Our agency equips state technical colleges by framework tender. Each new teaching cell needs a bench-mounted six-axis robot arm with an air gripper, to move copper pipe sleeves between two trays beside machine tools.

1. We buy 500 arms a year, at no more than €18,000 each with gripper and without the control cabinet.
2. Payload is 5 kg, tool included. Reach is 710 mm from the base axis to the wrist centre.
3. Axis speeds, from base to flange, are 360, 288, 420, 444, 450 and 720 °/s.
4. The first tool grips sleeves of 35 mm outside diameter (EN 1057), up to 0.5 kg, and reports the forces on it.
5. Positions repeat within ±0.05 mm.
6. The arm sweeps at least 300° about its base. The base fits in 240 mm wide by 340 mm deep, without the mating plug.
7. Benches have four M10 bolts on a 165 mm square and two 8 mm dowels, 130 mm apart and 80.5 mm ahead of centre. Two people must lift the arm: 50 kg at most, with tool.
8. The tool face follows ISO 9409-1-31.5-4-M5. For later tools, bring two air lines, 24 V, six inputs and four outputs to the forearm, inside the arm.
9. The cabinets exist: six 200 V servo drives, 2.1 kW in all, one rectangular connector of size 16 B with 72 contacts. Air is at 6 bar.
10. Coolant mist is constant. Protection is IP65.
11. The arm holds its pose when power fails. A full-speed fault into the end of travel must not break its main structure.
12. College technicians change any motor with hand tools, cut no lead, and lose no taught point.
13. The maker is a machine builder. Tooling for the whole arm is limited to €150,000, and one fitter builds each arm.

The designer's answer:

## What 5 kg asks of each axis

The worst static pose is the arm stretched level. A 5 kg load speeding up at 1 g puts 5 × 2 × 9.81 = 98 N on the flange. I split the reach as 30 mm of shoulder offset, 340 mm of upper arm, and a forearm of 338 mm with a 40 mm offset: 30 + 340 + √(338² + 40²) = 710 mm.

The last tilt axis, J5, sets how far out the load may sit. Its drive gives 8.9 N m, and the wrist's own weight takes about 0.5. That leaves 8.4 N m, or 5 kg at 171 mm from J5, which is 85 mm beyond the flange. The needs below use that point and estimated link masses.

| Axis | Motor, ratio | Motor speed, rpm | Rated / peak, N m | Static need, N m |
|---|---|---|---|---|
| J1 | 750 W, 80 | 4,800 | 118 / 304 | none; about 8 kg m² to speed up |
| J2 | 750 W, 100 | 4,800 | 137 / 333 | about 105 |
| J3 | 400 W, 80 | 5,600 | 44 / 96 | about 41 |
| J4 | 100 W, 50 × 26/16 | 6,010 | 16 / 34 | 9 |
| J5 | 50 W, 80 | 6,000 | 8.9 / 26 | 8.9 |
| J6 | 50 W, 50 | 6,000 | 5.6 / 16 | 2.5, for 5 kg 50 mm off axis |

The motors add up to the cabinet's 2.1 kW. J3 needs the high-torque series of its gear, since the standard one is rated 34 N m.

## Where motors and harness can go

| Choice | Alternative | Why it loses |
|---|---|---|
| Strain wave gears | Planetary gears with 3′ of backlash | 710 × 0.00087 = 0.6 mm at the wrist, against 0.05 |
| J1 motor beside the axis, on a belt | Motor on the axis | It fills the middle, where the harness must rise |
| Upper arm of two cheeks | One cheek | The J2 motor lies on its axis and blocks it, so the harness would have to go outside, into the mist |
| J5 and J6 motors in the forearm | Motors in the wrist | A 50 W motor is 87 mm long without its shaft; the wrist is 66 mm wide |
| Sand-cast housings | Milled from solid | The base alone needs a block of 202 × 271 × 236 mm, 35 kg |
| | Pressure die castings | Six large dies would swallow the tooling budget |

The J2 drive in the shoulder therefore turns the left cheek, which also holds J3's gear, and the right cheek carries the harness. The elbow is held on both sides. The J3 motor lies in the box between the cheeks, 190 mm nearer the shoulder than its joint, and drives by belt.

## Joints that must not slip

J1 ends in a hollow gear unit whose bearing takes 580 N m of tilt, against about 345 when J2 pulls its peak. J2's landing on its pads in a runaway can tilt it harder, and that moment has still to be worked out. J2 uses a bare gear set with its own 60 × 90 × 13 crossed roller bearing. Eight M8 at 22 kN hold the arm to its hub: 8 × 22 × 0.15 × 20 mm = 530 N m, against a peak of 333. At the elbow, eight M4 at 6 kN on hardened washers hold 8 × 6 × 0.15 × 23 mm = 166 N m, against a peak of 96.

The right cheek has no dowels. Its two bearings find its place on hollow journals, and four M6 then clamp it to the box.

J6's power passes along the J5 axis through a shaft and a mitre pair. Tilting J5 therefore also turns J6, and the controller must make up for it.

## Ends of travel

Every motor has a spring-applied brake. J1, J2 and J3 have padded stops 1.5° beyond their travel. J4, J5 and J6 have none, and rely on the controller.

- **J1** meets a steel post. In a runaway the arm and load carry about 160 J, and the spinning motor and gear add to that. The post should yield at about 11 kN over 15 mm, which takes 165 J, and is then renewed.
- **J2** lands on polyurethane pads.
- **J3** meets a soft 12 mm steel pin. It should bend at about 8 kN over 4.6 mm, which takes 37 J, and is then driven out. At full speed a 5 kg load 171 mm beyond J5 alone brings 35 J, and the forearm adds to that. The elbow's support bearing, rated 6.1 kN, must be checked after that.

## The gripper end

The tool flange is 66 mm wide to take the J6 gear's output, which is too wide for tools that centre on its rim. It is therefore turned down to the standard's 40 mm over 8 mm from its face, and eight notches, 1 mm deep, let the gear screws in. Their heads leave the first 5.5 mm of the rim free for a tool's collar.

A sensor adapter, a six-axis force sensor, a plate and a bought air gripper follow the flange. The gripper gives 42 N a jaw. At a friction of 0.2 that holds 2 × 42 × 0.2 = 17 N, while a 0.5 kg sleeve lifted at 1 g asks 10 N. Coolant can halve the friction, and 8 N is then too little. Upright grooves in the fingers centre the sleeve.

## Pieces and processes at 500 a year

| Pieces | Material | Process, and what it asks |
|---|---|---|
| Base, shoulder, upper arm, support cheek, elbow, forearm | A356 | Sand cast, milled, painted; 2.5 mm or more of stock on main faces, about 1° of draft |
| Wrist housing | 6061-T6 | Milled from a sawn block |
| Arm, forearm and elbow covers | ABS | Injection moulded, 2.5 mm walls; one mould serves both arm covers |
| Connector plate, battery cover, motor plates | S235 | Laser cut, tapped, zinc plated |
| J2 hub, journals, tool flange | C45 | Turned; bearing seats ground |
| Turntable, bearing carrier, gear pulleys | 6061-T6 | Turned, anodised |
| Fingers, gripper plate | 6061-T6 | Milled, anodised |
| Gaskets | Closed-cell foam | Cut on steel-rule dies |
| Cable sleeves; loop liner | Acetal | Turned; moulded |
| J2 stop pad | TPU | Injection moulded |

Motors, gears, bearings, belts, seals, sensor and gripper are bought.

## Keeping mist out

Most gaskets are 1.5 mm foam, squeezed to 1 mm against hard stops. In the moulded covers, brass sleeves take the screws' force. Lip seals close the joints. The inside is one sealed room: warming it by 30 °C adds about 0.1 bar, which pushes the 47 mm press-in plug in the forearm with 17 N.

## Leads, air and supply

One connector at the back takes 67 of the 72 contacts. The harness rises through J1, passes over the J2 motor, climbs the right cheek and enters the elbow and forearm through hollow joints. Beside J2 it lies in an S of 225 mm, of which the travel should need 210. With so little to spare, it has to be tried over J2's whole travel before release. Plugs in the base and below the elbow part it into three lengths. Different keys keep 200 V plugs out of the encoder and tool sockets.

Two 4 mm air lines and the tool socket end on the forearm. This gripper's own 6 mm tubes and the sensor's cable run outside, so they change without opening the arm. At the wrist they have slack for work on the trays, not for the whole travel of J4, J5 and J6. The controller therefore limits these three to what the tubes and cable allow, so that no tube tears off under pressure in normal work. In a runaway one still can, as these axes have no stops. Each tube therefore needs a burst valve at the cell's end, which isn't in the model yet. The limits are found at the works, slowly and with the air off.

## One fitter's order, and a technician's

The fitter builds upward from the base: J1 gear, turntable, shoulder, J2 drive, upper arm, elbow. The support cheek then slides on with its bearings. Forearm, wrist, harness, covers and tool follow. Most gears and motors go in as groups made up on the bench.

Each brake leaves with its motor, and an unbolted arm can tip. A cradle must therefore come with each arm, and carry it before a motor or foot bolt is loosened. It has still to be designed.

The J1 motor leaves through the lid under the foot, so the arm is first unbolted from the bench. J3's lies under the left arm cover, J4's behind the elbow cap, and the wrist motors under the forearm covers. J2's is the slow one. The gear's wave generator is screwed to its shaft from the left and is too wide to leave with the motor, so both cheeks, the journal and the gear's output come off first. A 4 mm pin resets J1 to J3 and a 5 mm key resets J4 to J6. The angles left over are stored at the works, so taught points should survive. The two press-in plugs are destroyed on removal and renewed.

## Against the brief

| Need | Verdict |
|---|---|
| 1. Price | Not costed; quotes for the bought and cast pieces must come first. Sand castings, the shared cover mould, laser-cut plates and catalogue drives serve it |
| 2. Payload and reach | 710 mm met. 5 kg not shown yet, and at best only within 171 mm of J5; the wrist bears about 2.5 kg in these fingers, besides the tool. At that point J3 has little static margin and J5 none, on estimated masses: forearm and wrist must be weighed, and if they are heavier, J3 needs a larger gear and the load must sit nearer J5, as the cabinet has no power left for a larger J5 motor. The agency has still to say whether 171 mm will do |
| 3. Speeds | To be tested: the motors must run at 4,800 to about 6,100 rpm |
| 4. Sleeves and forces | Force sensor fitted. Missed on wet sleeves: grip is enough at a friction of 0.2 but not at 0.1. Their true friction is to be tested |
| 5. Repeatability | To be tested |
| 6. Sweep and base | Met: 330°; 202 × 304 mm over the connector |
| 7. Bench and mass | Met: bolt and dowel pattern as given; 41 kg with tool |
| 8. Tool face and services | Met: screws, dowel hole, centre bore and 40 mm rim follow the standard, though the gear screws notch the rim; services as asked |
| 9. Cabinet and air | Met: 2.1 kW, 67 contacts, 6 bar |
| 10. IP65 | To be tested |
| 11. Power loss and runaway | Brakes on all axes; their hold is to be tested. Runaway missed: it can bring more than J1's post and J3's pin are sized for, and J4 to J6 have no stops. Stops of J1 to J3 to be tested, J2's pads above all |
| 12. Motor change | No lead is cut and hand tools serve, but the cradle has still to be designed, J1's motor needs the arm off the bench, and J2's the upper arm off the shoulder. Taught points after a reset by pin or key: to be tested |
| 13. Tooling and labour | Not costed: patterns, moulds and the fitter's hours have still to be added up. Sand patterns and the shared mould serve the limit; bench groups suit one fitter |

The model that follows has none of this yet, and all four steps hold up its release:

1. Fit a gripper of at least 98 N a jaw: 2 × 98 × 0.1 = 20 N, twice the need. Its plate and fingers have to be designed to its size, and its weight costs J5 some load.
2. Let J1's post and J3's pin yield further at the same force. Size them and J2's pads for the whole energy, spinning parts and motor torque included, and keep J2's landing within the 580 N m of J1's bearing.
3. Give J5 padded stops, and J4 and J6, which turn more than once round, dragged ones; work out their energy. Put a burst valve at the cell's end of each gripper tube.
4. Design the cradle: it has to hold the arm with any one brake out, and off the bench it has to leave the lid under the foot free.

design.py (build123d, millimetres) builds the pieces and their assembly, and ends with product, the parts list, where each made piece names the folder of its shop programs. Its other words: bodies: what moves as one, the first standing still; joins: how the copies of a body hold; joints: a tree, each at 0 in the pose drawn; stops: copies that meet at the end of a range; couples: gears, screws, belts and cables; cables: drawn only; order: each copy with the way it comes from, and how far; show: about six seconds of the product at work; stands: false if it is held, hung or bolted down; mounted: what a wall, door or bench holds; yearly: how many are made in a year; spec: the ratings, loads, sizes and flows of such a product; drives: what moves each axis; tools: tool points with their payload. Part 1 of 5:

FILE: design.py
"""Six-axis industrial arm, 5 kg payload and 710 mm reach, with a force sensor and an air gripper.

Each link has its own frame: x forward, y to the robot's left, z up. The left cheek of the upper arm
carries the J2 and J3 drives, the right cheek the harness.
"""
import math
from collections import namedtuple
from functools import cache

from build123d import *


X, Y, Z = Vector(1, 0, 0), Vector(0, 1, 0), Vector(0, 0, 1)
UP, DOWN = (Align.CENTER, Align.CENTER, Align.MIN), (Align.CENTER, Align.CENTER, Align.MAX)
BOTH = (1, -1)

# ---------------------------------------------------------------- axes
SHOULDER_X, SHOULDER_Z = 30, 375
UPPER_ARM, ELBOW_OFFSET, FOREARM, WRIST = 340, 40, 338, 86.5
POSE = {"J1": -34, "J2": 0, "J3": 12, "J4": 0, "J5": 78, "J6": 34}  # J2, J3 and J5 count forward and down
TRAVEL = {"J1": (-165, 165), "J2": (-85, 125), "J3": (-185, 55), "J4": (-190, 190), "J5": (-115, 115), "J6": (-360, 360)}

# ---------------------------------------------------------------- fits and allowances
STOCK = 2.5  # on cast faces that are machined
BLEND = 3  # radius of cast corners
DRAFT = 0.02  # per mm of draw, a little over 1 degree
SHUT_OFF = 0.07  # the same where the halves of a mould shut on each other, 4 degrees
EDGE_BREAK = 0.4  # chamfer round a machined face that a hand meets
PRINT, J2_CORE_R, J3_CORE_R = 25, 50, 26  # length of a core print; cored holes under the journals
SLIP, PRESS, LEAD_IN = 0.04, 0.02, 0.5  # off a pilot; onto a bearing journal, which is ground to m5; chamfer at every seat
WIDE_SLIP = 0.1  # play in a seat that is too wide for the boring head; no gear mesh depends on one
PLAY, FLOAT = 0.02, 0.03  # round a gear's spigot or a bonded bearing; off a journal on which its bearing floats
NIP = 0.15  # by which a face stands back, so that the screws clamp its neighbour
GASKET_SHEET, GASKET = 1.5, 1  # closed-cell foam, free and squeezed against a stop
GASKET_BAND, GASKET_SEAT = 3.5, 4  # width of a gasket that lies in a recess, and of the recess
GATE_FLARE = 15  # degrees by which each flank of a gasket's notch opens round its cover's gate
CLEARANCE = {3: 3.4, 4: 4.5, 5: 5.5, 6: 6.6, 8: 9, 10: 11}
PITCH = {3: 0.5, 4: 0.7, 5: 0.8, 6: 1, 8: 1.25, 10: 1, 16: 1.5}  # M10 and M16 are the fine threads of fittings
CAP_HEAD = {3: (5.5, 2.5), 4: (7, 3), 5: (8.5, 4), 6: (10, 5), 8: (13, 6)}  # ISO 4762: head, key
BUTTON_HEAD = {3: (5.7, 1.65, 2), 4: (7.6, 2.2, 2.5), 5: (9.5, 2.75, 3)}  # ISO 7380: head, height, key
WASHER = {4: (9, 4.3, 0.8), 10: (20, 10.5, 2)}  # ISO 7089: outside, bore, thickness
PLATE_WASHER = {3: (6, 3.2, 0.6), 4: (8, 4.3, 0.8), 5: (9, 5.3, 1)}  # the same of ISO 10673 S, captive; the bore is drawn clear of the thread
LIMITER_D, LIMITER_L, KNURL = {3: 4.5, 4: 6}, 4, 0.04  # brass sleeves that take a screw's force past a moulding; their grip
DOWEL_D, DOWEL_L, TOOL_DOWEL_L, GEAR_DOWEL_L = 5, 12, 18, 26
DOWEL_SLIP_D = 5.03  # oversize reamer, for a pair of dowels that slip in beside a pilot
DOWEL_SLOT = (DOWEL_D + 0.6, DOWEL_D + PLAY)  # for a dowel that only clocks; it points at the pilot or dowel that centres

# ---------------------------------------------------------------- mastering and end stops
# A pin through both links sets J1, J2 and J3 to 0; a flat key in a slot of each link sets J4 and J6 to 0, and J5 to 90.
ZERO_PIN, ZERO_KEY, ZERO_SLOT = 4, 5, 6  # pin; width and depth of a slot
J6_SLOT, KEY_RELIEF = 12, 0.5  # length of J6's slot in the wrist; room round the key where it passes the gear
J1_PIN_X, J2_PIN_ANGLE, J3_PIN_Z, J4_KEY_Z, J5_KEY, J6_KEY_X = 93, 255, -47, 45, (14, 31), -30  # pins and slot floors
OVERRUN = 1.5  # degrees beyond each end of the travel at which the stops of J2 and J3 touch

# ---------------------------------------------------------------- motors, gears and belts
Servo = namedtuple("Servo", "frame corner flange body brake_d brake encoder_d encoder pilot pcd screw shaft shaft_l key")
SERVO_750 = Servo(80, 104, 8, 44, 70, 44, 50, 34, 70, 90, 5, 19, 35, 6)
SERVO_400 = Servo(60, 79, 7, 56, 56, 30, 46, 28, 50, 70, 4, 14, 30, 5)
SERVO_100 = Servo(40, 53, 5, 44, 37, 30, 36, 27, 30, 45, 3, 8, 25, 0)
SERVO_50 = SERVO_100._replace(body=30)
SERVO_PILOT, SERVO_COLLAR, FLAT = 3, 4, 0.5  # heights above the flange; depth of a shaft's flat

Hollow = namedtuple("Hollow", "flange_d flange pcd screw body depth face bore shaft out_d out_pcd out_n out_screw in_d in_pcd in_z in_screw")
GEAR_J1 = Hollow(147, 11, 132, 5, 115, 32.5, 25, 36, 44, 97, 72, 12, 5, 54, 45, 39.5, 4)  # hollow unit, size 32: bears 580 N m of tilt, of which J2 asks 345
GEAR_J3 = Hollow(95, 8, 84, 3, 74, 25.5, 19, 21, 26, 62, 46, 8, 4, 34, 27.5, 31.5, 3)  # size 20
GEAR_J4 = Hollow(84, 7, 74, 3, 64, 28.5, 20, 19, 24, 54, 40, 12, 3, 32, 25.5, 35.5, 3)  # size 17
GEAR_SCREWS, INPUT_SCREWS, PILOT = 12, 6, 2  # screws in a flange and in a pulley; depth of a pilot recess

SPLINE_D, SPLINE_W, SPLINE_PCD, CUP_D, CUP_L = 110, 14, 100, 81.3, 24  # J2 cup set, size 32
CUP_BOSS_D, CUP_BOSS, CUP_BORE, CUP_PCD, CUP_DOWEL_PCD = 52, 7, 26, 40, 45
CUP_DOWEL_ANGLE, ARM_DOWEL_ANGLE, SPLINE_DOWEL_ANGLE, J3_DOWEL_ANGLE = 22.5, 112.5, 285, 22.5
SPIGOT_D, SPIGOT = 90, 2.5  # on each face of the circular spline: one centres it on the motor, the other the output bearing on it
J5_FLANGE_D, J5_FLANGE, J5_PCD, J5_BODY, J5_FACE, J5_OUT_D, J5_OUT_PCD = 62, 6, 56, 49, 21, 38, 26  # flat unit, size 17
J6_SQUARE, J6_FLANGE, J6_SCREWS, J6_BODY, J6_FACE = 64, 9, 53, 60, 27  # square-flanged unit, size 14
J6_PILOT_D, J6_PILOT, J6_NECK, J6_OUT_D, J6_OUT_PCD = 36, 15, 22, 52, 44

Tooth = namedtuple("Tooth", "pitch width land back groove depth tip")  # land and back count from the pitch line; tip is a radius
HTD_5M, HTD_3M, GROOVE_FLARE = Tooth(5, 9, 0.57, 1.1, 3.2, 2.2, 0.48), Tooth(3, 6, 0.38, 0.8, 2, 1.3, 0.26), 6
Belt = namedtuple("Belt", "tooth driver driven centres length")
BELT_J1 = Belt(HTD_5M, 40, 40, 100, 400)
BELT_J3 = Belt(HTD_5M, 28, 28, 190, 520)
BELT_J4 = Belt(HTD_5M, 16, 26, 46.82, 200)
BELT_WRIST = Belt(HTD_3M, 24, 24, 106.5, 285)
PULLEY_W, PULLEY_BOSS = 10, 3
MITRE_TEETH, MITRE_FACE, MITRE_BACK, MITRE_HUB, MITRE_BORE, MITRE_SCREW = 20, 4.5, 20, 16, 6, 16.5  # module 1

BEARING_J2, BEARING_J2_IDLE, BEARING_J3_IDLE = (60, 90, 13), (100, 116, 8), (50, 65, 7)  # bore, outside, width
BEARING_J5_IDLE, BEARING_CROSS = (30, 42, 7), (8, 19, 6)
SEAL_J2, SEAL_J2_IDLE, SEAL_J3_IDLE, SEAL_J5_IDLE, SEAL_CROSS = (110, 120, 5), (100, 116, 5), (50, 65, 5), (30, 37, 4), (8, 16, 5)  # lip seals
ROOT_PLUG_D, WINDOW_PLUG_D, END_CAP_W, END_CAP_WALL = 47, 40, 7, 1.5  # steel-cased end caps, for seal bores to DIN 3760
WEAR_SLEEVE = (110.5, 109.9, 13)  # the hard, ground track of J2's seal: outside, bore, width
# The shim is chosen 0.02 thicker than its measured gap. Of the hub screws' 176 kN, about 40 then clamp J2's inner ring, and the rest seat the arm on the hub.
J2_SHIM, SHIM_NIP = (70, 56, 1), 0.02

# ---------------------------------------------------------------- base
BASE_R, BASE_TOP_R, BASE_BEVEL_Z, BASE_H, BASE_WALL = 101, 89, 220, 236, 8
FOOT, FOOT_H, FOOT_SINK, FOOT_BOLTS, FOOT_DOWELS = 200, 22, 2, 165, (80.5, 65)  # for four M10 bolts on washers, and two 8 dowels
BOX_REAR, BOX_W, BOX_H = -170, 144, 212  # motor box
DECK_Z, J1_SEAT, WELL_D = 201, 215, 152  # underside of the deck; gear seat; well round it
SEAL_D, SEAL_SEAT, SEAL_GRIP, SEAL_LIP = 168, 3, 0.2, 0.7  # seat; oversize of the rim and of the lip
POST_NOSE, POST_SHANK, POST_TOE, POST_Z, POST_T, POST_PAD = -88.5, (-99, -125), (12, 8), (208, 253), 12, (20, 14, 6)
POST_BOSS, POST_BOSS_Z = (66, 42), 224
HATCH_R, HATCH_W, HATCH_REAR, SILL_Z = 80, 118, -150, 16  # opening in the foot
LID_LAP, LAP_SCREW, LID_Z, LID_T = 12, 7.5, 5, 2  # the screws stand outside the gasket, in blind holes
PANEL_W, PANEL_T, PANEL_LAP, WINDOW_W, REAR_WALL = 128, 4, 6, 100, 11  # connector plate and battery cover
INLET_Z, INLET_WINDOW, INLET_AT, INLET_CUT, INLET_SCREWS = 50, (112, 60), (0, -9), (84, 35), (103, 32)  # rectangular connector, size 16 B
AIR_INLETS, AIR_LINE_D, UNION_L, FITTING_L = [(9, 21), (-9, 21)], 4, 14, 14  # two air lines through the arm
BATTERY_Z, BATTERY_H, BATTERY_AT, BATTERY_SCREWS, EARTH_AT = 150, 98, (0, -23), 70, (51, 0, -5)
BOARD_AT, BATTERY_BOARD, BATTERY_BOARD_SCREWS, BOARD_T, BOARD_CORNER, SPACER = (0, 25), (86, 42), (78, 34), 1.6, 2, 5
J1_MOTOR_Z, J1_PLATE, J1_PLATE_SCREWS = 144.5, (88, 104, 6), (56, 90)
BLOCK_X, BLOCK_Z, BLOCK, BLOCK_HOLES, BLOCK_PITCH = 88, 220, (35, 24, 12), 5, 10  # zero block: seat, middle, size, holes
PLUG_Z, PLUG_X, VENT_Y = 189, 96, -25
PLUG_SHELF, PLUG_SHELF_AT = (86, 70, 6), (-7, 69, 62)  # carries the base's plugs and their ties, over the lid

# ---------------------------------------------------------------- shoulder
DRUM_R, DRUM_Z, LEDGE_Z, SHELF_Z, SHELF_SLOPE, SHELF_KNEE = 87, 238, 271, 305, (68, 20), 40
BARREL_R, BARREL_Y, SCOOP_AT, NECK_FOOT, SHOULDER_WALL = 66, 56, (94, 305), (-60, 272), 8
LUG = [(80, DRUM_Z - STOCK), (97, DRUM_Z - STOCK), (97, 246), (80, 258)]  # stop and zero lug, 18 wide
TABLE_D, TABLE_T, TABLE_PCD, THROAT_R, THROAT_Z = 148, 12, 136, 58, 263
TABLE_SCREW_ANGLES, TABLE_SCREW_Z = (83, 97, 160), 294  # sunk in the shelf, under the cheeks and behind the neck
BACK_STOP_X, BACK_STOP = -72, (20, 8)  # buffer behind the neck, on which the bridge lands
GREASE_OUTLET = (-34, 15, SHOULDER_Z + 4)  # J2 is greased through its hub, and the old grease leaves here
J2_MOTOR_Y, SPLINE_Y, J2_BEARING_Y, RETAINER_T, RETAINER_PILOT, HUB_PILOT_D, HUB_PILOT = 10, 21, 63, 4, 2.5, 56, 4
J2_JOURNAL_Y, J2_JOURNAL_D, J2_JOURNAL_PCD, JOURNAL_FLANGE, IDLE_Y = -48, 120, 113, 4, -64
O_RING, O_GAP, CARRIER_RING, CARRIER_STEP = (86, 2), 1.55, (108, 1.5), (107.8, 2.2)  # bore and cord; the room that each has
J2_MIDDLE = sum(TRAVEL["J2"]) / 2  # motor, gear and cable guide are turned so far, and the harness leaves the shoulder there
J2_JOURNAL_BORE, GUIDE_Y, GUIDE_WINDOW = 93, (-62, -80), (41, 8.6)  # the guide's ends; radius and width of its windows
GUIDE_SPANS = {180: 38, 0: 14, **{s * middle: 54 for s in BOTH for middle in (49, 119)}}  # middle and span of each, in degrees
GUIDE_SPLIT = 6  # gap in the guide's inner wall, through which the leads are laid in from the side
NECK_COVER, NECK_WINDOW, NECK_SCREWS = (52, 58, 2), (38, 36), (38, 48)  # hatch in the back of the neck
NECK_HATCH_Y, NECK_HATCH_DROP, NECK_RECESS = -16, 27, 3  # its middle, and how far that lies down the neck and under its skin

# ---------------------------------------------------------------- upper arm
CHEEK_Y, SEAM_Y, CHEEK_LEAN, CHEEK_WALL, CHEEK_FLOOR = 58, 98, 5, 5, 8
CHEEK_LOW_R, CHEEK_TOP_R, WAIST_R = 65, 58, 760
ARM_COVER_H, ARM_COVER_LEAN, ARM_COVER_EDGE, COVER_WALL, COVER_LUG = 17, 0.3, 20, 2.5, LIMITER_L - GASKET
ARM_SCREW_Z, ARM_SCREW_IN = (12, 105, 200, 294), 5.5
BRIDGE_W, BRIDGE_H, BRIDGE_R, BRIDGE_Z, BRIDGE_Y = 81, 146, 22, 143, -52  # the box between the cheeks
BRIDGE_SCREWS, BRIDGE_ENDS, BRIDGE_GASKET_SHEET, BRIDGE_GASKET = (40, 120), 132, 3, 2
BELL_R, BELL_Y, J3_SEAT, J3_MOTOR_Y = 57.5, 86.5, 61, 72
J3_PLATE, J3_PLATE_SCREWS = (60, 94, 5), (30, 76)
CHEEK_HOLES = (0, 46), (UPPER_ARM, 26)  # cast in the right cheek: height, radius
PAD_Z, PAD_Y, PAD, PAD_WEB = 64, -66, (40, 16), 2  # J2's forward stop: a wedge of 95 Shore A that lands flat on the shelf's slope
BUMPER_AT, BUMPER_D, BUMPER_L = (28, -CHEEK_Y, 268), 16, 8  # J3's stop both ways: a soft steel pin in a polyurethane jacket
STOP_PIN, STOP_WELL, STOP_BOSS_R = (12, 45), (22, 11), 16
TIE_MOUNTS = (0, 185, 335)
LINER_EDGE = [(47, 30), (39, 84), (29.5, 99), (29.5, 152)]  # funnel in which the harness's J2 loop slides
LINER_Y, LINER_H, LINER_WALL, LINER_MOUTH_R, LINER_BLEND = -73.5, 24, 2, 53, 10
LINER_SCREWS, LINER_SEAT_Y, LINER_WELL_R, LINER_FOOT = [(0, 80), (0, 143)], -64, 3.5, 2  # its screws stand in wells, under the loop

# ---------------------------------------------------------------- elbow
ELBOW_FRONT, ELBOW_REAR, ELBOW_TOP, ELBOW_CHIN, ELBOW_R, ELBOW_BOSS_R = 102, -58, 89, -10, 58, 55
ELBOW_CREST, ELBOW_REAR_Z, ELBOW_HALF, ELBOW_EDGE, ELBOW_WALL = (-14, 84), (-41, 50), (58, 44), 10, 7
ELBOW_ROOM_Y, ELBOW_PORT, ELBOW_PORT_Z = (-38, 34), (67, 68), 3
J3_JOURNAL_Y, J3_JOURNAL_D, J3_JOURNAL_PCD, J4_SEAT, J4_MOTOR_X = -47, 78, 68, 96, 39
J4_PLATE, J4_PLATE_SCREWS, J4_PLATE_EAR, EAR_W = (64, 42, 3), (53, 20), (-12, 27), 13  # the ear carries the elbow's clip
CAP, CAP_H, CAP_Z, CAP_SCREWS = 87, 16, 4.5, (77, 50)
BELT_WINDOW, ELBOW_LUG = (63, -51.5, 49), (20, 14)  # plugged window beside the J4 belt, clear of the cheek; J3's backward stop

# ---------------------------------------------------------------- forearm
FORK_REAR, FORK_REAR_H, FORK_CREST, FORK_CREST_R, NOSE_R = 103, 50, (262, 56), 250, 41
FORK_LOW_CREST = (250, 48.5)  # the top falls toward the right cover
FORK_MID, FORK_HALF, FORK_WALL, FORK_GAP, FORK_ROOT, ROOT_WALL = -2, 50, 5, 34.5, 276, 19
FORK_COVER_H, FORK_COVER_LEAN, FORK_COVER_EDGE = 11.2, 0.1, 7
FORK_END_SCREWS = [(374, 0, 0), *[(x, s * z, s * a) for s in BOTH for x, z, a in ((341, 36, 80), (108, 32, 180))]]  # x, z, outward
FORK_EDGE_SCREWS = {1: [(272, 48, 84), (168, 47.5, 92)], -1: [(272, 41.5, 86), (168, 44.5, 90)]}
FORK_SCREWS = {s: FORK_END_SCREWS + FORK_EDGE_SCREWS[s] + [(x, -z, -a) for x, z, a in FORK_EDGE_SCREWS[1]] for s in BOTH}
FORK_BACK_WALL, ROOT_HOLE, J5_SEAT, PRONG_FLOOR = 123, ROOT_PLUG_D - 0.5, -42, 44
WRIST_MOTOR_Z, WRIST_MOTOR_Y, WRIST_BELT_Y = 23, 33, 54  # from the forearm's middle
WRIST_PLATE, WRIST_PLATE_SCREWS = (72, 40, 3), [(29, 14), (29, -7), (-29, 14)]
TOOL_BOARD, TOOL_BOARD_AT, TOOL_BOARD_SCREWS = (60, 36), (180, 15, -23), [(25, 13), (-25, 13)]
SOCKET_AT, AIR_AT, AIR_PLATE, AIR_PORTS, AIR_SCREWS = (160, 0, 49), (128, 0, 43), (14, 44, 10), 12, 34
FORK_PLUG = Vector(FOREARM - 18, -41.5, 40)  # leak test port of the forearm, on top of the right prong
PRONG_SCREW = Vector(FOREARM + 26, 40, -28)  # spare thread for a tool's cable clip, low on the left prong

# ---------------------------------------------------------------- wrist and tool
WRIST_R, WRIST_HALF, NOSE_HALF, NOSE_L = 39, 33, 35, 46
WRIST_BORE, WRIST_WEB, J5_JOURNAL_Y, J5_JOURNAL_D, J5_JOURNAL_PCD, J5_BEARING_Y = 33, 5, 26, 46.5, 40, 39
CROSS_BEARINGS = (22, 38.5)
J5_CUP_D, J5_CUP_FLANGE, J5_CUP_PCD, J5_CUP_Y = 48, 61, 55, 42.5  # holds the support bearing and its seal
WRIST_PLUGS = [(WRIST_R - 2, 0, 0), (NOSE_HALF - 2, 7, -40)]  # grease in and out
FLANGE_D, FLANGE_T, ISO_PCD, ISO_BORE, ISO_RIM = 66, 16, 31.5, 20, (40, 8)  # holes, centre bore and rim (diameter, height) of ISO 9409-1-31.5-4-M5
ADAPTER_D, ADAPTER_T, ADAPTER_SPIGOT = 72, 12.5, 4
SENSOR_D, SENSOR_L, SENSOR_PCD, SENSOR_SCREWS = 60, 45, 49, (36, 34)
GRIPPER_PLATE, GRIPPER, GRIPPER_SCREWS = (48, 69, 10), (26, 45, 70), 30
JAW_W, JAW_IN, JAW_OUT, JAW_L, JAW_STROKE, JAW_SCREWS = 10, 11, 19, 20, 5, (8, 16)
PORTS, VALVE_OUT, VALVE_SOCKET, TUBE_D = (9, 26), 8, 17, 6  # below the gripper's top; speed controller; air tube
COUPLING_D, COUPLING_L = 15, 26
FINGER_T, FINGER_X, FINGER_Z, FINGER_TIP, FINGER_HEEL = 12, (-14, 12, 40), (-4, -44), 3, 12
HEEL_X, HEEL_Y, FINGER_FILLET = (-11, -6), 12.5, 6.5
WORK_D, VEE_X, VEE_ANGLE, FINGER_LEAD = 35, 5, 15, (3.5, 30)  # a copper sleeve to EN 1057; the groove for it; lead-in and its angle
SENSOR_DOWEL_ANGLE, GRIPPER_DOWELS = 30, [(8, 8), (-8, -8)]

# ---------------------------------------------------------------- plugs and clamps of the harness
HARNESS_D, TIE_LIFT, TIE_BAND = 20, 6, (4.8, 1.3)  # loop of a harness tie; from the wall to what it holds; its band
SOCKET_L, PLUG_L, PLUG_NOSE = 14, 10, 6  # in-line connectors
MULTIPOLE, MULTIPOLE_KEYS = (33, 14), {"Power": 8, "Signal": -8}  # the two in the base, and where each has its key
LINK_D, LINK_ROWS = 10, (5, 4)  # one slim connector or air union for each lead, in two rows below the elbow
POWER_CODE, ENCODER_CODE, TOOL_CODE = 60, 105, 150  # degrees between a slim connector's two keys: 200 V, 5 V and 24 V don't intermate
Clip = namedtuple("Clip", "d reach run arc")  # rubber-lined P-clip: bundle; from its axis to the screw; the rubber's straight and its angle
CLIP_15, CLIP_12 = Clip(15, 14.5, 6.74, 293), Clip(12, 13.5, 5.93, 289)
CLIP_W, CLIP_BAND, CLIP_LEGS, CLIP_BEND, CLIP_HOLE, CLIP_RUBBER, CLIP_RUBBER_W = 12, 0.8, 1.8, 1.5, 5.3, 1.5, 14.4
CHEEK_CLIP_AT, ELBOW_CLIP_RISE, FORK_CLIP_X = (-14, -75, 274), 40, 167  # the rise is in degrees
STANDOFF_AF, STANDOFF_L, STANDOFF_THREAD = 8, 30, 12
CLIP_PLATE_T, CLIP_PLATE_SCREWS = 4, [(155, -36), (178, -36)]

# ---------------------------------------------------------------- frames of the links
BASE = Rot(0, 0, -90)
SHOULDER = BASE * Rot(0, 0, POSE["J1"])
ARM = SHOULDER * Pos(SHOULDER_X, 0, SHOULDER_Z) * Rot(0, POSE["J2"], 0)
ELBOW = ARM * Pos(0, 0, UPPER_ARM) * Rot(0, POSE["J3"], 0)
FORK = ELBOW * Pos(0, 0, ELBOW_OFFSET) * Rot(POSE["J4"], 0, 0)
HAND = FORK * Pos(FOREARM, 0, 0) * Rot(0, POSE["J5"] - 90, 0)  # the flange looks along its -z
TOOL = HAND * Pos(0, 0, -WRIST) * Rot(0, 0, POSE["J6"])


# ================================================================ helpers
def seat(point, out, along=None):
    """The place at a point with its z along out."""
    out = out.normalized()
    along = along or (Y if abs(out.X) > 0.9 else X)
    return Plane(point, along - out * along.dot(out), out).location


def side(y):
    """The plane at y on which a link's side view is drawn."""
    return Plane.XZ.offset(-y)


def spots(place, points):
    return [(place * Pos(*p)).position for p in points]


def circle(pcd, count, start=0):
    turns = [math.radians(start + 360 * k / count) for k in range(count)]
    return [(pcd / 2 * math.cos(t), pcd / 2 * math.sin(t)) for t in turns]


def ring(point, out, pcd, count, start=0):
    return spots(seat(point, out), circle(pcd, count, start))


def across(points, y):
    """Points of a side view, at y."""
    return [Vector(p[0], y, p[1]) for p in points]


def corners(size, at=(0, 0)):
    return [(at[0] + u * size[0] / 2, at[1] + v * size[1] / 2) for u, v in ((1, 1), (-1, 1), (-1, -1), (1, -1))]


def shifted(points, by):
    return [Vector(p) + by for p in points]


def tangent_point(point, centre, radius, way):
    """Where a line from the point touches the circle; way 1 is anticlockwise from the point."""
    ray = Vector(point) - Vector(centre)
    return Vector(centre) + ray.normalized().rotate(Axis.Z, way * math.degrees(math.acos(radius / ray.length))) * radius


def polygon(points):
    return Face(Wire.make_polygon(points))


def inset(face, by):
    return Face(face.outer_wire().offset_2d(-by, Kind.INTERSECTION)) if by else face


def rounded(width, height, radius, at=(0, 0)):
    with BuildSketch() as outline, Locations(at):
        RectangleRounded(width, height, radius)
    return outline.face()


def drafted(outline, *levels, plane=side):
    """A solid through an outline at several levels, each given as (height, inset)."""
    return Solid.make_loft([plane(height) * inset(outline, by).outer_wire() for height, by in levels], ruled=True)


def parted(outline, half, middle=0, by=0, slope=DRAFT):
    """A solid that narrows both ways from the parting plane at y = middle."""
    return drafted(outline, (middle - half, by + slope * half), (middle, by), (middle + half, by + slope * half))


def post(point, out, radius, length, slope=0.0):
    """A cylinder, or with a slope a drafted boss, standing on a point."""
    plane = Plane(seat(point, out))
    return Solid.make_cone(radius, radius - slope * length, length, plane) if slope else Solid.make_cylinder(radius, length, plane)


def eased(solid, axis, ends, radius):
    """The solid with the edges of its lowest (0) or highest (-1) face rounded."""
    faces = solid.faces().sort_by(axis)
    return solid.fillet(radius, [edge for end in ends for edge in faces[end].edges()])


# Machined features. Each starts at "at" or "points" on a face that looks along "out".
Facing = namedtuple("Facing", "name at out width height stock", defaults=[STOCK])
Bore = namedtuple("Bore", "name at out d depth fit cored", defaults=[False, 0])
Pocket = namedtuple("Pocket", "name at out width height radius depth")
Drill = namedtuple("Drill", "name points out d depth")
Spot = namedtuple("Spot", "name points out d depth")
Ream = namedtuple("Ream", "name points out d depth")
Tap = namedtuple("Tap", "name points out d depth through", defaults=[False])
DowelSlot = namedtuple("DowelSlot", "name at out depth")  # it points at the piece's z axis
Break = namedtuple("Break", "name at out")  # the outer edge of that face
Sink = namedtuple("Sink", "name points out d")  # a hole's mouth, broken to d with the point of a larger drill
DRILL_POINT, SINK_POINT, SINK_DRILL = 140, 118, 15


def drilled(cut):
    """Diameter and full depth of the drill under a hole, thread or reamed seat."""
    if isinstance(cut, Tap):
        return round(cut.d - PITCH[cut.d], 1), cut.depth + (-1 if cut.through else 2) * PITCH[cut.d]
    return (round(cut.d - 0.2, 1), cut.depth + 1) if isinstance(cut, Ream) else (cut.d, cut.depth)


def zero_slot(floor, out, opens):
    """A slot for the setting key, milled from a face and open toward the rim."""
    size = (12, ZERO_KEY) if abs(Plane(seat(floor, out)).x_dir.dot(opens)) > 0.5 else (ZERO_KEY, 12)
    return Pocket("zero slot", Vector(floor) + opens * 6, out, *size, 2.1, ZERO_SLOT)


def j6_slot(rim, low, high):
    """A slot for the setting key along J6, milled from behind so that its flanks are flat down to its floor."""
    return Pocket("zero slot", (-rim, 0, (low + high) / 2), -X, ZERO_KEY, high - low, 2.1, rim + J6_KEY_X)


def clip_height(clip):
    return clip.d / 2 + CLIP_RUBBER + CLIP_BAND


def cutter(cut):
    """What one feature takes away: a facing above z = 0, the others below."""
    with BuildPart() as tool:
        if isinstance(cut, Facing):
            Box(cut.width, cut.height, cut.stock + 2, align=UP)
        elif isinstance(cut, Pocket):
            extrude(rounded(cut.width, cut.height, cut.radius), -cut.depth)
        elif isinstance(cut, Sink):
            rise = 1 / math.tan(math.radians(SINK_POINT / 2))
            with Locations((0, 0, -rise * cut.d / 2)):
                Cone(0, SINK_DRILL / 2, rise * SINK_DRILL / 2, align=UP)
        else:
            Cylinder(cut.d / 2, cut.depth, align=DOWN)
        if isinstance(cut, Bore) and cut.fit:
            Cone(cut.d / 2, cut.d / 2 + LEAD_IN, LEAD_IN, align=DOWN)
        if isinstance(cut, (Drill, Ream, Tap)):
            d, depth = drilled(cut)
            Cylinder(d / 2, depth, align=DOWN)
            with Locations((0, 0, -depth)):
                Cone(0, d / 2, d / 2 / math.tan(math.radians(DRILL_POINT / 2)), align=DOWN)
    return tool.part


def dowel_slots(points, out, depth):
    """Cuts slots that point at the z axis from the part that is being built."""
    with BuildSketch(*[Plane(p, (p.X, p.Y, 0), out) for p in points], mode=Mode.PRIVATE) as slots:
        SlotOverall(*DOWEL_SLOT)
    extrude(slots.sketch, depth, dir=-out, mode=Mode.SUBTRACT)


def rims_of(skin, cut):
    """The outer edges of the flat faces at a feature's level."""
    return [face.outer_wire() for face in skin.filter_by(Axis(cut.at, cut.out)) if abs((face.center() - cut.at).dot(cut.out)) < 0.01]


def machine(cuts):
    """Cuts a list of features from the part that is being built."""
    for cut in cuts:
        if isinstance(cut, Break):
            chamfer([edge for rim in rims_of(faces(), cut) for edge in rim.edges()], EDGE_BREAK)
        elif isinstance(cut, DowelSlot):
            dowel_slots([cut.at], cut.out, cut.depth)
        else:
            tool = cutter(cut)
            with Locations(*[seat(p, cut.out) for p in (cut.points if hasattr(cut, "points") else [cut.at])]):
                add(tool, mode=Mode.SUBTRACT)


Turned = namedtuple("Turned", "outside inside", defaults=[()])  # steps of (diameter, length), up from z = 0


def stepped(steps, way):
    """The (radius, z) outline of a shaft (way 1) or bore (-1), with a lead-in on every edge."""
    points, z = [], 0
    for k, (d, length) in enumerate(steps):
        drops = [way * (d - steps[n][0]) / 2 if 0 <= n < len(steps) else 9 for n in (k - 1, k + 1)]
        low, high = [min(LEAD_IN, drop / 3, length / 4) if drop > 0 and d else 0 for drop in drops]
        points += [(d / 2 - way * low, z), (d / 2, z + low)] if low else [(d / 2, z)]
        z += length
        points += [(d / 2, z - high), (d / 2 - way * high, z)] if high else [(d / 2, z)]
    return points


def turned(steps, cuts=()):
    outside = stepped(steps.outside, 1)
    inside = stepped(steps.inside, -1) or [(0, 0), (0, outside[-1][1])]
    with BuildPart() as piece:
        with BuildSketch(Plane.XZ):
            Polygon(*outside, *inside[::-1], align=None)
        revolve(axis=Axis.Z)
        machine(cuts)
    return piece.part


def plate(outline, thickness, windows=(), holes=(), cuts=()):
    """A flat piece cut from sheet; holes are (diameter, points)."""
    with BuildPart() as piece:
        with BuildSketch():
            add(outline)
            for window in windows:
                add(window, mode=Mode.SUBTRACT)
            for d, points in holes:
                with Locations(*points):
                    Circle(d / 2, mode=Mode.SUBTRACT)
        extrude(amount=thickness, dir=Z)
        machine(cuts)
    return piece.part


# ================================================================ base
J1_MOTOR_X = -BELT_J1.centres
J1_LEDGE = J1_MOTOR_Z + J1_PLATE[2]
J1_PLATE_AT = spots(Pos(J1_MOTOR_X, 0, J1_LEDGE), corners(J1_PLATE_SCREWS))
J1_GEAR_AT = ring((0, 0, J1_SEAT), Z, GEAR_J1.pcd, GEAR_SCREWS, 15)
POST_X = (POST_SHANK[0] + POST_SHANK[1] - POST_TOE[0]) / 2
POST_SCREW = Vector(POST_SHANK[1] - POST_TOE[0] / 2, 0, POST_Z[0])
LID_SCREWS = [p for p in circle(2 * (HATCH_R + LAP_SCREW), 6) if p[0] > -HATCH_R] + \
             [(x, s * y) for s in BOTH for x, y in ((-105, HATCH_W / 2 + LAP_SCREW), (HATCH_REAR - LAP_SCREW, 36))]
INLET, BATTERY = (seat((BOX_REAR, 0, z), -X, -Y) for z in (INLET_Z, BATTERY_Z))
BATTERY_WINDOW = (WINDOW_W, BATTERY_H)
INLET_PLATE_SCREWS = corners((WINDOW_W, INLET_WINDOW[1] + 2 * LAP_SCREW))
BATTERY_COVER_SCREWS = corners((WINDOW_W + 2 * LAP_SCREW, BATTERY_H - 2 * PANEL_LAP))
BLOCK_SEAT = seat((BLOCK_X, 0, BLOCK_Z), X)
BLOCK_SCREWS = [(s * BLOCK_PITCH, BLOCK_HOLES) for s in BOTH]
BASE_PLUGS = [(PLUG_X, 0, PLUG_Z), (BLOCK_X, VENT_Y, BLOCK_Z + BLOCK_HOLES)]  # leak test ports of the motor room and of the well
FOOT_AT = spots(Pos(), corners((FOOT_BOLTS, FOOT_BOLTS)))

BASE_CUTS = [
    Facing("foot", (-38, 0, 0), -Z, 290, 210),
    Bore("lid recess", (0, 0, 0), -Z, 2 * (HATCH_R + LID_LAP + 1), LID_Z, cored=2 * HATCH_R),
    Pocket("lid recess, rear", (HATCH_REAR - LID_LAP - 1 + 60, 0, 0), -Z, 120, HATCH_W + 2 * LID_LAP + 4, 12, LID_Z),
    Bore("lid gasket seat", (0, 0, LID_Z), -Z, 2 * (HATCH_R + GASKET_SEAT), GASKET, cored=2 * HATCH_R),
    Pocket("lid gasket seat, rear", (HATCH_REAR - GASKET_SEAT + 60, 0, LID_Z), -Z, 120, HATCH_W + 2 * GASKET_SEAT, 10, GASKET),
    Tap("lid screws", spots(Pos(0, 0, LID_Z), LID_SCREWS), -Z, 4, 7.2),
    Drill("foot bolts", FOOT_AT, -Z, CLEARANCE[10], FOOT_H + 1),
    Ream("foot dowels", [(FOOT_DOWELS[0], s * FOOT_DOWELS[1], 0) for s in BOTH], -Z, 8, 10),
    Spot("motor plate seats", shifted(J1_PLATE_AT, -Z * 3), -Z, 13, 3),
    Tap("motor plate screws", J1_PLATE_AT, -Z, 5, 12),
    Facing("top", (0, 0, BASE_H), Z, 184, 184),
    Bore("seal seat", (0, 0, BASE_H), Z, SEAL_D, SEAL_SEAT, True, WELL_D - 6),
    Bore("well", (0, 0, BASE_H - SEAL_SEAT), Z, WELL_D, BASE_H - SEAL_SEAT - J1_SEAT, cored=GEAR_J1.body - 6),
    Bore("J1 gear seat", (0, 0, J1_SEAT), Z, GEAR_J1.body + WIDE_SLIP, J1_SEAT - DECK_Z + 1, True, GEAR_J1.body - 6),
    Tap("J1 gear screws", J1_GEAR_AT, Z, GEAR_J1.screw, 10.3),
    Pocket("stop post slot", (POST_X, 0, POST_BOSS_Z + 3), Z, 2 * (POST_SHANK[0] - POST_X) + 10, POST_T + 0.4, 4.5, POST_BOSS_Z + 3 - POST_Z[0]),
    Tap("stop post screw", [POST_SCREW], Z, 5, POST_Z[0] - DECK_Z + 3, through=True),
    Spot("foot bolt seats", shifted(FOOT_AT, Z * FOOT_H), Z, WASHER[10][0] + 2, FOOT_SINK),
    Facing("connector face", (BOX_REAR, 0, BOX_H / 2), -X, BOX_W + 6, BOX_H + 10, 6),
    Break("foot", (0, 0, 0), -Z),
    Break("connector face", INLET.position, -X),
    Pocket("battery window", BATTERY.position, -X, *BATTERY_WINDOW, 10, REAR_WALL + 2),
    Pocket("room for the earth screw", INLET.position, -X, *INLET_WINDOW, 10, -EARTH_AT[2]),
    Pocket("connector window", INLET.position, -X, INLET_CUT[0] + 7, INLET_WINDOW[1] - 1, 10, REAR_WALL + 2),
    *[Pocket("gasket seat", place.position, -X, width + 2 * GASKET_SEAT, height + 2 * GASKET_SEAT, 10 + GASKET_SEAT, GASKET)
      for place, (width, height) in ((INLET, INLET_WINDOW), (BATTERY, BATTERY_WINDOW))],
    Tap("plate and cover screws", spots(INLET, INLET_PLATE_SCREWS) + spots(BATTERY, BATTERY_COVER_SCREWS), -X, 4, 7.2),
    Tap("earth screw", spots(INLET, [EARTH_AT]), -X, 4, 8.5, through=True),
    Pocket("zero block flat", (BASE_R, 0, BLOCK_Z - BLOCK[1] / 2 + 20), X, 110, 40, 10, BASE_R - BLOCK_X),
    Tap("zero block screws", spots(BLOCK_SEAT, BLOCK_SCREWS), X, 3, 8.5),
    Spot("plug seat", [(PLUG_X + 4, 0, PLUG_Z)], X, 11, 4),
    Tap("plugs", BASE_PLUGS, X, 5, 9),
    Drill("way into the well", BASE_PLUGS[1:], X, 4.2, 19),
]


def hatch_outline(grow=0):
    with BuildSketch() as outline:
        Circle(HATCH_R + grow)
        add(rounded(grow - HATCH_REAR, HATCH_W + 2 * grow, 6 + grow, ((HATCH_REAR - grow) / 2, 0)))
    return outline.face()


def base_box(wall, low, high):
    """The motor box, less a wall, between two heights."""
    rear = BOX_REAR + REAR_WALL if wall else BOX_REAR - 5.9
    outline = rounded(-rear, BOX_W - 2 * wall, 3 if wall else 8, (rear / 2, 0))
    return eased(drafted(outline, (low, 0), (high, (not wall) * DRAFT * (high - low)), plane=Plane.XY.offset), Axis.Z, [-1], 2.5 if wall else 3)


@cache
def base_skin():
    bevel_r = BASE_R - DRAFT * BASE_BEVEL_Z
    with BuildPart() as skin:
        with BuildSketch(Plane.XZ) as drum:
            Polygon((0, -STOCK), (BASE_R, -STOCK), (bevel_r, BASE_BEVEL_Z), (BASE_TOP_R - 1, BASE_H + STOCK), (0, BASE_H + STOCK), align=None)
            fillet(drum.vertices().filter_by_position(Axis.Y, BASE_BEVEL_Z - 1, BASE_BEVEL_Z + 1), 10)
        revolve(axis=Axis.Z)
        extrude(Pos(0, 0, -STOCK) * rounded(FOOT, FOOT, 14), FOOT_H + STOCK, taper=2)
        add(base_box(0, -STOCK, BOX_H))
        add(eased(drafted(rounded(*POST_BOSS, 8, (POST_X, 0)), (BOX_H - 1, 0), (POST_BOSS_Z, 1), plane=Plane.XY.offset), Axis.Z, [-1], BLEND))
    return skin.part


@cache
def base_room():
    """The inside of the base."""
    with BuildPart() as room:
        add(eased(post((0, 0, SILL_Z), Z, BASE_R - BASE_WALL, DECK_Z - SILL_Z, DRAFT), Axis.Z, [0, -1], 4))
        add(base_box(BASE_WALL + 2, SILL_Z, DECK_Z - 1))
        for p in J1_PLATE_AT:  # ribs that carry the motor plate
            rib = rounded(14, 30, 6.9, (p.X, p.Y + math.copysign(8, p.Y)))
            extrude(Pos(0, 0, J1_LEDGE + 2) * rib, DECK_Z - J1_LEDGE, mode=Mode.SUBTRACT)
            add(post(p - Z * STOCK, Z, 6, 6), mode=Mode.SUBTRACT)
        extrude(Pos(PLUG_SHELF_AT) * rounded(*PLUG_SHELF[:2], 5), PLUG_SHELF[2], mode=Mode.SUBTRACT)
        extrude(Pos(0, 0, -STOCK) * hatch_outline(), SILL_Z + STOCK + 1, dir=Z)
        add(post((0, 0, DECK_Z - 1), Z, GEAR_J1.body / 2 - 3, 20))
        add(eased(post((0, 0, J1_SEAT + STOCK), Z, WELL_D / 2 - 3, BASE_H - J1_SEAT), Axis.Z, [0], BLEND))
    return room.part


def make_base():
    with BuildPart() as base:
        add(base_skin())
        add(base_room(), mode=Mode.SUBTRACT)
        machine(BASE_CUTS)
    return base.part


def make_base_lid():
    return plate(hatch_outline(LID_LAP), LID_T, holes=[(CLEARANCE[4], LID_SCREWS)])


def make_lid_gasket():
    return plate(hatch_outline(GASKET_BAND), GASKET_SHEET, [hatch_outline()])


INLET_HOLES = corners(INLET_SCREWS, INLET_AT)
BOARD_HOLES = corners(BATTERY_BOARD_SCREWS, BOARD_AT)
BATTERY_HOLES = [(s * BATTERY_SCREWS / 2, BATTERY_AT[1]) for s in BOTH]
CONNECTOR_PLATE_CUTS = [Tap("connector screws", shifted(INLET_HOLES, Z * PANEL_T), Z, 4, PANEL_T + 2),
                        Tap("air inlets", shifted(AIR_INLETS, Z * PANEL_T), Z, 10, PANEL_T + 2)]
BATTERY_COVER_CUTS = [Tap("board and battery screws", shifted(BOARD_HOLES + BATTERY_HOLES, Z * PANEL_T), Z, 3, PANEL_T + 2)]


def panel_outline(height):
    return rounded(PANEL_W, height + 2 * PANEL_LAP, 6)


def window_gasket(width, height):
    return plate(rounded(width + 2 * GASKET_BAND, height + 2 * GASKET_BAND, 10 + GASKET_BAND), GASKET_SHEET, [rounded(width, height, 10)])


def make_connector_plate():
    return plate(panel_outline(INLET_WINDOW[1] + 2 * LAP_SCREW), PANEL_T, [rounded(*INLET_CUT, 3, INLET_AT)],
                 [(CLEARANCE[4], INLET_PLATE_SCREWS)], CONNECTOR_PLATE_CUTS)


def make_battery_cover():
    return plate(panel_outline(BATTERY_H), PANEL_T, holes=[(CLEARANCE[4], BATTERY_COVER_SCREWS)], cuts=BATTERY_COVER_CUTS)


def make_connector_gasket():
    return window_gasket(*INLET_WINDOW)


def make_battery_gasket():
    return window_gasket(*BATTERY_WINDOW)


ZERO_BLOCK_CUTS = [
    Spot("screw heads", spots(Pos(0, 0, BLOCK[2]), BLOCK_SCREWS), Z, 6, 3.5),
    Drill("screws", spots(Pos(0, 0, BLOCK[2]), BLOCK_SCREWS), Z, CLEARANCE[3], BLOCK[2] + 0.5),
    Drill("drain of the pin hole", [(0, BLOCK_HOLES, BLOCK[2])], Z, ZERO_PIN, 8),
    Ream("J1 zero pin", [(0, BLOCK[1] / 2, J1_PIN_X - BLOCK_X)], Y, ZERO_PIN, 6),
]


def make_zero_block():
    return plate(rounded(BLOCK[0], BLOCK[1], 1), BLOCK[2], cuts=ZERO_BLOCK_CUTS)


STOP_POST_CUTS = [Drill("screw", [(POST_SCREW.X, POST_TOE[1], POST_T / 2)], Y, CLEARANCE[5], POST_TOE[1] + 1)]


def make_j1_stop_post():
    """Lying flat, with its foot on y = 0."""
    (front, back), height, chin = POST_SHANK, POST_Z[1] - POST_Z[0], DRUM_Z - POST_Z[0]
    with BuildSketch() as outline:
        Polygon((front, 0), (front, chin - 8), (POST_NOSE, chin), (POST_NOSE, height), (back + 12, height), (back, height - 12),
                (back, POST_TOE[1]), (back - POST_TOE[0], POST_TOE[1]), (back - POST_TOE[0], 0), align=None)
        fillet(outline.vertices(), 1)
    return plate(outline.face(), POST_T, cuts=STOP_POST_CUTS)


# ================================================================ shoulder
def on_j2(y):
    return Vector(SHOULDER_X, y, SHOULDER_Z)


TABLE_TOP = DRUM_Z + TABLE_T
TABLE_DOWEL = (-TABLE_PCD / 2, 0)
CUP_Y = SPLINE_Y + SPLINE_W
RETAINER_Y = J2_BEARING_Y + BEARING_J2[2]
J2_MOTOR_AT = ring(on_j2(J2_MOTOR_Y), Y, SERVO_750.pcd, 4, 45 + J2_MIDDLE)
J2_JOURNAL_AT = ring(on_j2(J2_JOURNAL_Y), Y, J2_JOURNAL_PCD, 6)
TABLE_SCREWS = [circle(TABLE_PCD, 1, s * angle)[0] for s in BOTH for angle in TABLE_SCREW_ANGLES]
NAPE_TOP = tangent_point(NECK_FOOT, (SHOULDER_X, SHOULDER_Z), BARREL_R, -1)
NAPE = (NAPE_TOP - NECK_FOOT).normalized().rotate(Axis.X, 90)  # up the neck's back
NECK_OUT = NAPE.cross(Y)
NECK_HATCH = seat(Vector(NAPE_TOP.X, NECK_HATCH_Y, NAPE_TOP.Y) - NAPE * NECK_HATCH_DROP - NECK_OUT * NECK_RECESS, NECK_OUT)
ARM_BACK, ARM_FORWARD = (Pos(on_j2(0)) * Rot(0, end - s * OVERRUN, 0) for end, s in zip(TRAVEL["J2"], BOTH))  # the upper arm at its stops


def back_stop_seat():
    """Where the buffer stands, so that the bridge's back lands flat on it."""
    back = Plane(ARM_BACK * seat((DRAFT * CHEEK_Y - BRIDGE_W / 2, 0, 0), -X, Z))
    return seat(back.origin + back.x_dir * (back.origin.X - BACK_STOP_X) + back.z_dir * BACK_STOP[1], -back.z_dir)

SHOULDER_CUTS = [
    Facing("underside", (5, 0, DRUM_Z), -Z, 196, 180),
    Break("underside", Z * DRUM_Z, -Z),
    Bore("turntable seat", (0, 0, DRUM_Z), -Z, TABLE_D, TABLE_T, True, 2 * THROAT_R),
    Drill("turntable screws", shifted(TABLE_SCREWS, Z * TABLE_TOP), -Z, CLEARANCE[6], TABLE_SCREW_Z - TABLE_TOP + 1),
    Spot("turntable screw heads", shifted(TABLE_SCREWS, Z * (SHELF_Z + 2)), Z, 13, SHELF_Z + 2 - TABLE_SCREW_Z),
    Sink("turntable screw heads", [(x, y, SHELF_Z - DRAFT * abs(y)) for x, y in TABLE_SCREWS], Z, 14.3),
    Ream("J1 zero pin", [(J1_PIN_X, 0, DRUM_Z)], -Z, ZERO_PIN, 13),
    Ream("turntable dowel", [(*TABLE_DOWEL, TABLE_TOP)], -Z, DOWEL_D, 7),
    Bore("journal seat", on_j2(-BARREL_Y), -Y, J2_JOURNAL_D, BARREL_Y + J2_JOURNAL_Y, True, 2 * J2_CORE_R),
    Bore("motor room and face", on_j2(J2_JOURNAL_Y), -Y, SERVO_750.corner + 2, J2_MOTOR_Y - J2_JOURNAL_Y, cored=64),
    Tap("journal screws", J2_JOURNAL_AT, -Y, 3, 7),
    Tap("motor screws", J2_MOTOR_AT, -Y, 5, 16),
    Bore("J2 gear room", on_j2(BARREL_Y), Y, SPLINE_D + WIDE_SLIP, BARREL_Y - SPLINE_Y, True, 64),
    Bore("J2 gear pilot", on_j2(SPLINE_Y), Y, SPIGOT_D, SPIGOT + 0.3, True, 64),  # bored in line with the motor's
    Bore("motor pilot", on_j2(SPLINE_Y - SPIGOT - 0.3), Y, SERVO_750.pilot, SPLINE_Y - SPIGOT - J2_MOTOR_Y + 1, True, 64),
    Tap("J2 gear screws", ring(on_j2(SPLINE_Y), Y, SPLINE_PCD, GEAR_SCREWS, J2_MIDDLE), Y, 5, 13, through=True),
    Ream("J2 gear dowel", ring(on_j2(SPLINE_Y), Y, SPLINE_PCD, 1, SPLINE_DOWEL_ANGLE + J2_MIDDLE), Y, DOWEL_D, (GEAR_DOWEL_L - SPLINE_W) / 2),
    Spot("grease plug seat", shifted([GREASE_OUTLET], -X * 5), -X, 10, 5),
    Tap("grease plug", [GREASE_OUTLET], -X, 4, 7.5),
    Drill("grease way", [GREASE_OUTLET], -X, 3.3, 30),
]
BACK_STOP_CUTS = [Tap("buffer", [back_stop_seat().position], Plane(back_stop_seat()).z_dir, 6, 12)]
NECK_HATCH_CUTS = [
    Pocket("neck cover recess", NECK_HATCH.position + NECK_OUT * (NECK_RECESS + STOCK), NECK_OUT, NECK_COVER[0] + 1, NECK_COVER[1] + 1, 6.5, NECK_RECESS + STOCK),
    Pocket("neck window", NECK_HATCH.position, NECK_OUT, *NECK_WINDOW, 10, SHOULDER_WALL),
    Pocket("neck gasket seat", NECK_HATCH.position, NECK_OUT, *[size + 2 * GASKET_SEAT for size in NECK_WINDOW], 10 + GASKET_SEAT, GASKET),
    Tap("neck cover screws", spots(NECK_HATCH, corners(NECK_SCREWS)), NECK_OUT, 3, SHOULDER_WALL, through=True),
]


def neck_outline():
    """Barrel and neck from the side, with the scoop into which the upper arm dips."""
    centre, scoop = Vector(SHOULDER_X, SHOULDER_Z), Vector(SCOOP_AT)
    chin = centre + (scoop - centre).normalized() * BARREL_R
    radius = (scoop - chin).length
    toe = scoop + Vector(0, -radius).rotate(Axis.Z, -8)
    with BuildSketch() as outline:
        with BuildLine():
            Polyline(NAPE_TOP, NECK_FOOT, (NECK_FOOT[0], DRUM_Z), (toe.X, DRUM_Z), toe)
            ThreePointArc(toe, scoop - X * radius, chin)
            ThreePointArc(chin, centre + Y * BARREL_R, NAPE_TOP)
        make_face()
    return outline.face()


def shelf(wall):
    """The drum's top beside the neck, which falls toward the front."""
    outline = polygon([(-130, 210), (130, 210), (130, LEDGE_Z), (SHELF_SLOPE[0], LEDGE_Z), (SHELF_SLOPE[1], SHELF_Z), (-130, SHELF_Z)])
    return parted(outline.fillet_2d(45, outline.vertices().filter_by_position(Axis.X, 0, DRUM_R)), DRUM_R + 3, by=wall)


def neck(wall):
    return eased(parted(neck_outline(), BARREL_Y - wall, by=wall), Axis.Y, [0, -1], BLEND)


def beyond_drum(wall, low):
    """All that lies round and under the drum, whose rim is rounded behind the slope."""
    with BuildPart() as beyond:
        with Locations((SHELF_KNEE, 0, SCOOP_AT[1])):
            Box(190, 200, 120, align=(Align.MAX, Align.CENTER, Align.MAX))
        add(eased(post(Z * low, Z, DRUM_R - wall, SHELF_Z + 3 - low), Axis.Z, [-1], 14), mode=Mode.SUBTRACT)
        add(Pos(0, 0, SCOOP_AT[1]) * Box(300, 200, 120, align=DOWN, mode=Mode.PRIVATE) - post(Z * low, Z, DRUM_R - wall, 100))
    return beyond.part


@cache
def shoulder_skin():
    with BuildPart() as skin:
        add(shelf(0))
        add(neck(0))
        fillet(skin.edges(Select.NEW), BLEND)
        add(beyond_drum(0, DRUM_Z - 5), mode=Mode.SUBTRACT)
        fillet(skin.edges(Select.NEW).filter_by_position(Axis.Z, LEDGE_Z, SHELF_Z).filter_by(GeomType.CIRCLE, reverse=True), BLEND - 0.2)
        add(parted(polygon(LUG), 9, slope=0.05))
        rear, front = spots(back_stop_seat(), [(-BACK_STOP[0] / 2 - 1, 0), (30, 0)])  # boss under the buffer
        add(parted(polygon([(rear.X, SHELF_Z - 6), (-50, SHELF_Z - 6), (front.X, front.Z), (rear.X, rear.Z)]), BACK_STOP[0] / 2 + 1))
        add(parted(polygon([(-120, 200), (120, 200), (120, DRUM_Z - 4), (-120, DRUM_Z - 4)]), 95, slope=-DRAFT), mode=Mode.SUBTRACT)
    return skin.part


@cache
def shoulder_room():
    """The inside of the shoulder."""
    with BuildPart() as room:
        add(eased(post(Z * THROAT_Z, Z, DRUM_R - SHOULDER_WALL, SHELF_Z - SHOULDER_WALL - THROAT_Z + 1), Axis.Z, [0, -1], 6))
        add(shelf(SHOULDER_WALL), mode=Mode.INTERSECT)
        split(bisect_by=Plane.YZ.offset(SHELF_KNEE + 10), keep=Keep.BOTTOM)
        add(neck(SHOULDER_WALL) - beyond_drum(SHOULDER_WALL, THROAT_Z))
        with BuildSketch(Plane.XY.offset(THROAT_Z - 1)), Locations(*[Rot(0, 0, s * angle) * Pos(DRUM_R, 0) for s in BOTH for angle in TABLE_SCREW_ANGLES]):
            SlotCenterToCenter(2 * DRUM_R - TABLE_PCD, 19)  # ribs round the screws
        extrude(amount=SHELF_Z - THROAT_Z, mode=Mode.SUBTRACT)
        add(post(on_j2(J2_MOTOR_Y - STOCK), Y, 63, 60), mode=Mode.SUBTRACT)  # bulkhead and gear case
        add(post(on_j2(J2_JOURNAL_Y + 11), -Y, 63, 30), mode=Mode.SUBTRACT)  # journal boss
        add(post(on_j2(-BARREL_Y), Y, J2_CORE_R, 30))
        add(post(on_j2(0), Y, 32, 30))
        add(eased(post(on_j2(BARREL_Y), -Y, SPLINE_D / 2 - 3, BARREL_Y - SPLINE_Y - STOCK), Axis.Y, [0], BLEND))
        add(post((0, 0, THROAT_Z + 1), -Z, THROAT_R, 30))
        add(eased(post((0, 0, TABLE_TOP - STOCK), -Z, TABLE_D / 2 - 3, TABLE_T + PRINT), Axis.Z, [-1], BLEND))
    return room.part


def make_shoulder():
    with BuildPart() as shoulder:
        add(shoulder_skin())
        add(shoulder_room(), mode=Mode.SUBTRACT)
        machine(SHOULDER_CUTS + BACK_STOP_CUTS + NECK_HATCH_CUTS)
    return shoulder.part


def make_neck_cover():
    return plate(rounded(*NECK_COVER[:2], 6), NECK_COVER[2], holes=[(CLEARANCE[3], corners(NECK_SCREWS))])


def make_neck_gasket():
    return window_gasket(*NECK_WINDOW)


# ================================================================ upper arm
def waist_centre():
    """Centre of the hollow arc that touches both round ends of a cheek."""
    low, top = CHEEK_LOW_R + WAIST_R, CHEEK_TOP_R + WAIST_R
    z = (low ** 2 - top ** 2 + UPPER_ARM ** 2) / (2 * UPPER_ARM)
    return Vector(math.sqrt(low ** 2 - z ** 2), z)


def cheek_edge(z, by=0):
    """Half the width of a cheek at a height, that far inside its outline."""
    return waist_centre().X - math.sqrt((WAIST_R + by) ** 2 - (z - waist_centre().Y) ** 2)


def cheek_outline():
    centre, elbow = waist_centre(), Vector(0, UPPER_ARM)
    low, top = centre.normalized() * CHEEK_LOW_R, elbow + (centre - elbow).normalized() * CHEEK_TOP_R
    with BuildSketch() as outline:
        with BuildLine():
            ThreePointArc((-low.X, low.Y), (0, -CHEEK_LOW_R), low)
            RadiusArc(low, top, WAIST_R)
            ThreePointArc(top, (0, UPPER_ARM + CHEEK_TOP_R), (-top.X, top.Y))
            RadiusArc((-top.X, top.Y), (-low.X, low.Y), WAIST_R)
        make_face()
    return outline.face()


ARM_SCREW_BY = CHEEK_LEAN + ARM_SCREW_IN
ARM_SCREWS = [(0, ARM_SCREW_BY - CHEEK_LOW_R, -90), *[(cheek_edge(z, ARM_SCREW_BY), z, 0) for z in ARM_SCREW_Z],
              (0, UPPER_ARM + CHEEK_TOP_R - ARM_SCREW_BY, 90), *[(-cheek_edge(z, ARM_SCREW_BY), z, 180) for z in ARM_SCREW_Z[::-1]]]
BRIDGE_HOLES = corners(BRIDGE_SCREWS, (0, BRIDGE_Z))
BRIDGE_TAPER = DRAFT * (CHEEK_Y - BRIDGE_Y)
HUB_SINK, HUB_WASHER = 4, (15, 8.4, 1.6)  # under the hub screws' heads
SHIM_GAP = J2_SHIM[2] - SHIM_NIP
CHEEK_CLIP = seat(CHEEK_CLIP_AT, -Y)
STOP_ROOT = Vector(BUMPER_AT) - Y * STOP_WELL[1]
J3_MOTOR_Z = UPPER_ARM - BELT_J3.centres
J3_PIN_PLUG = Vector(0, -75, UPPER_ARM + J3_PIN_Z)
J3_GEAR_AT = ring((0, J3_SEAT, UPPER_ARM), Y, GEAR_J3.pcd, GEAR_SCREWS, 15)


def pad_seat():
    """Where the J2 stop pad lies on the right cheek's front edge."""
    lean = CHEEK_LEAN / (SEAM_Y - CHEEK_Y)
    x = cheek_edge(PAD_Z, lean * (-PAD_Y - CHEEK_Y))
    out = Vector(1, -lean, (waist_centre().Y - PAD_Z) / WAIST_R).normalized()
    return seat((x, PAD_Y, PAD_Z), out, out.cross(Y))


J3_PLATE_AT = across(corners(J3_PLATE_SCREWS, (0, J3_MOTOR_Z)), J3_MOTOR_Y)
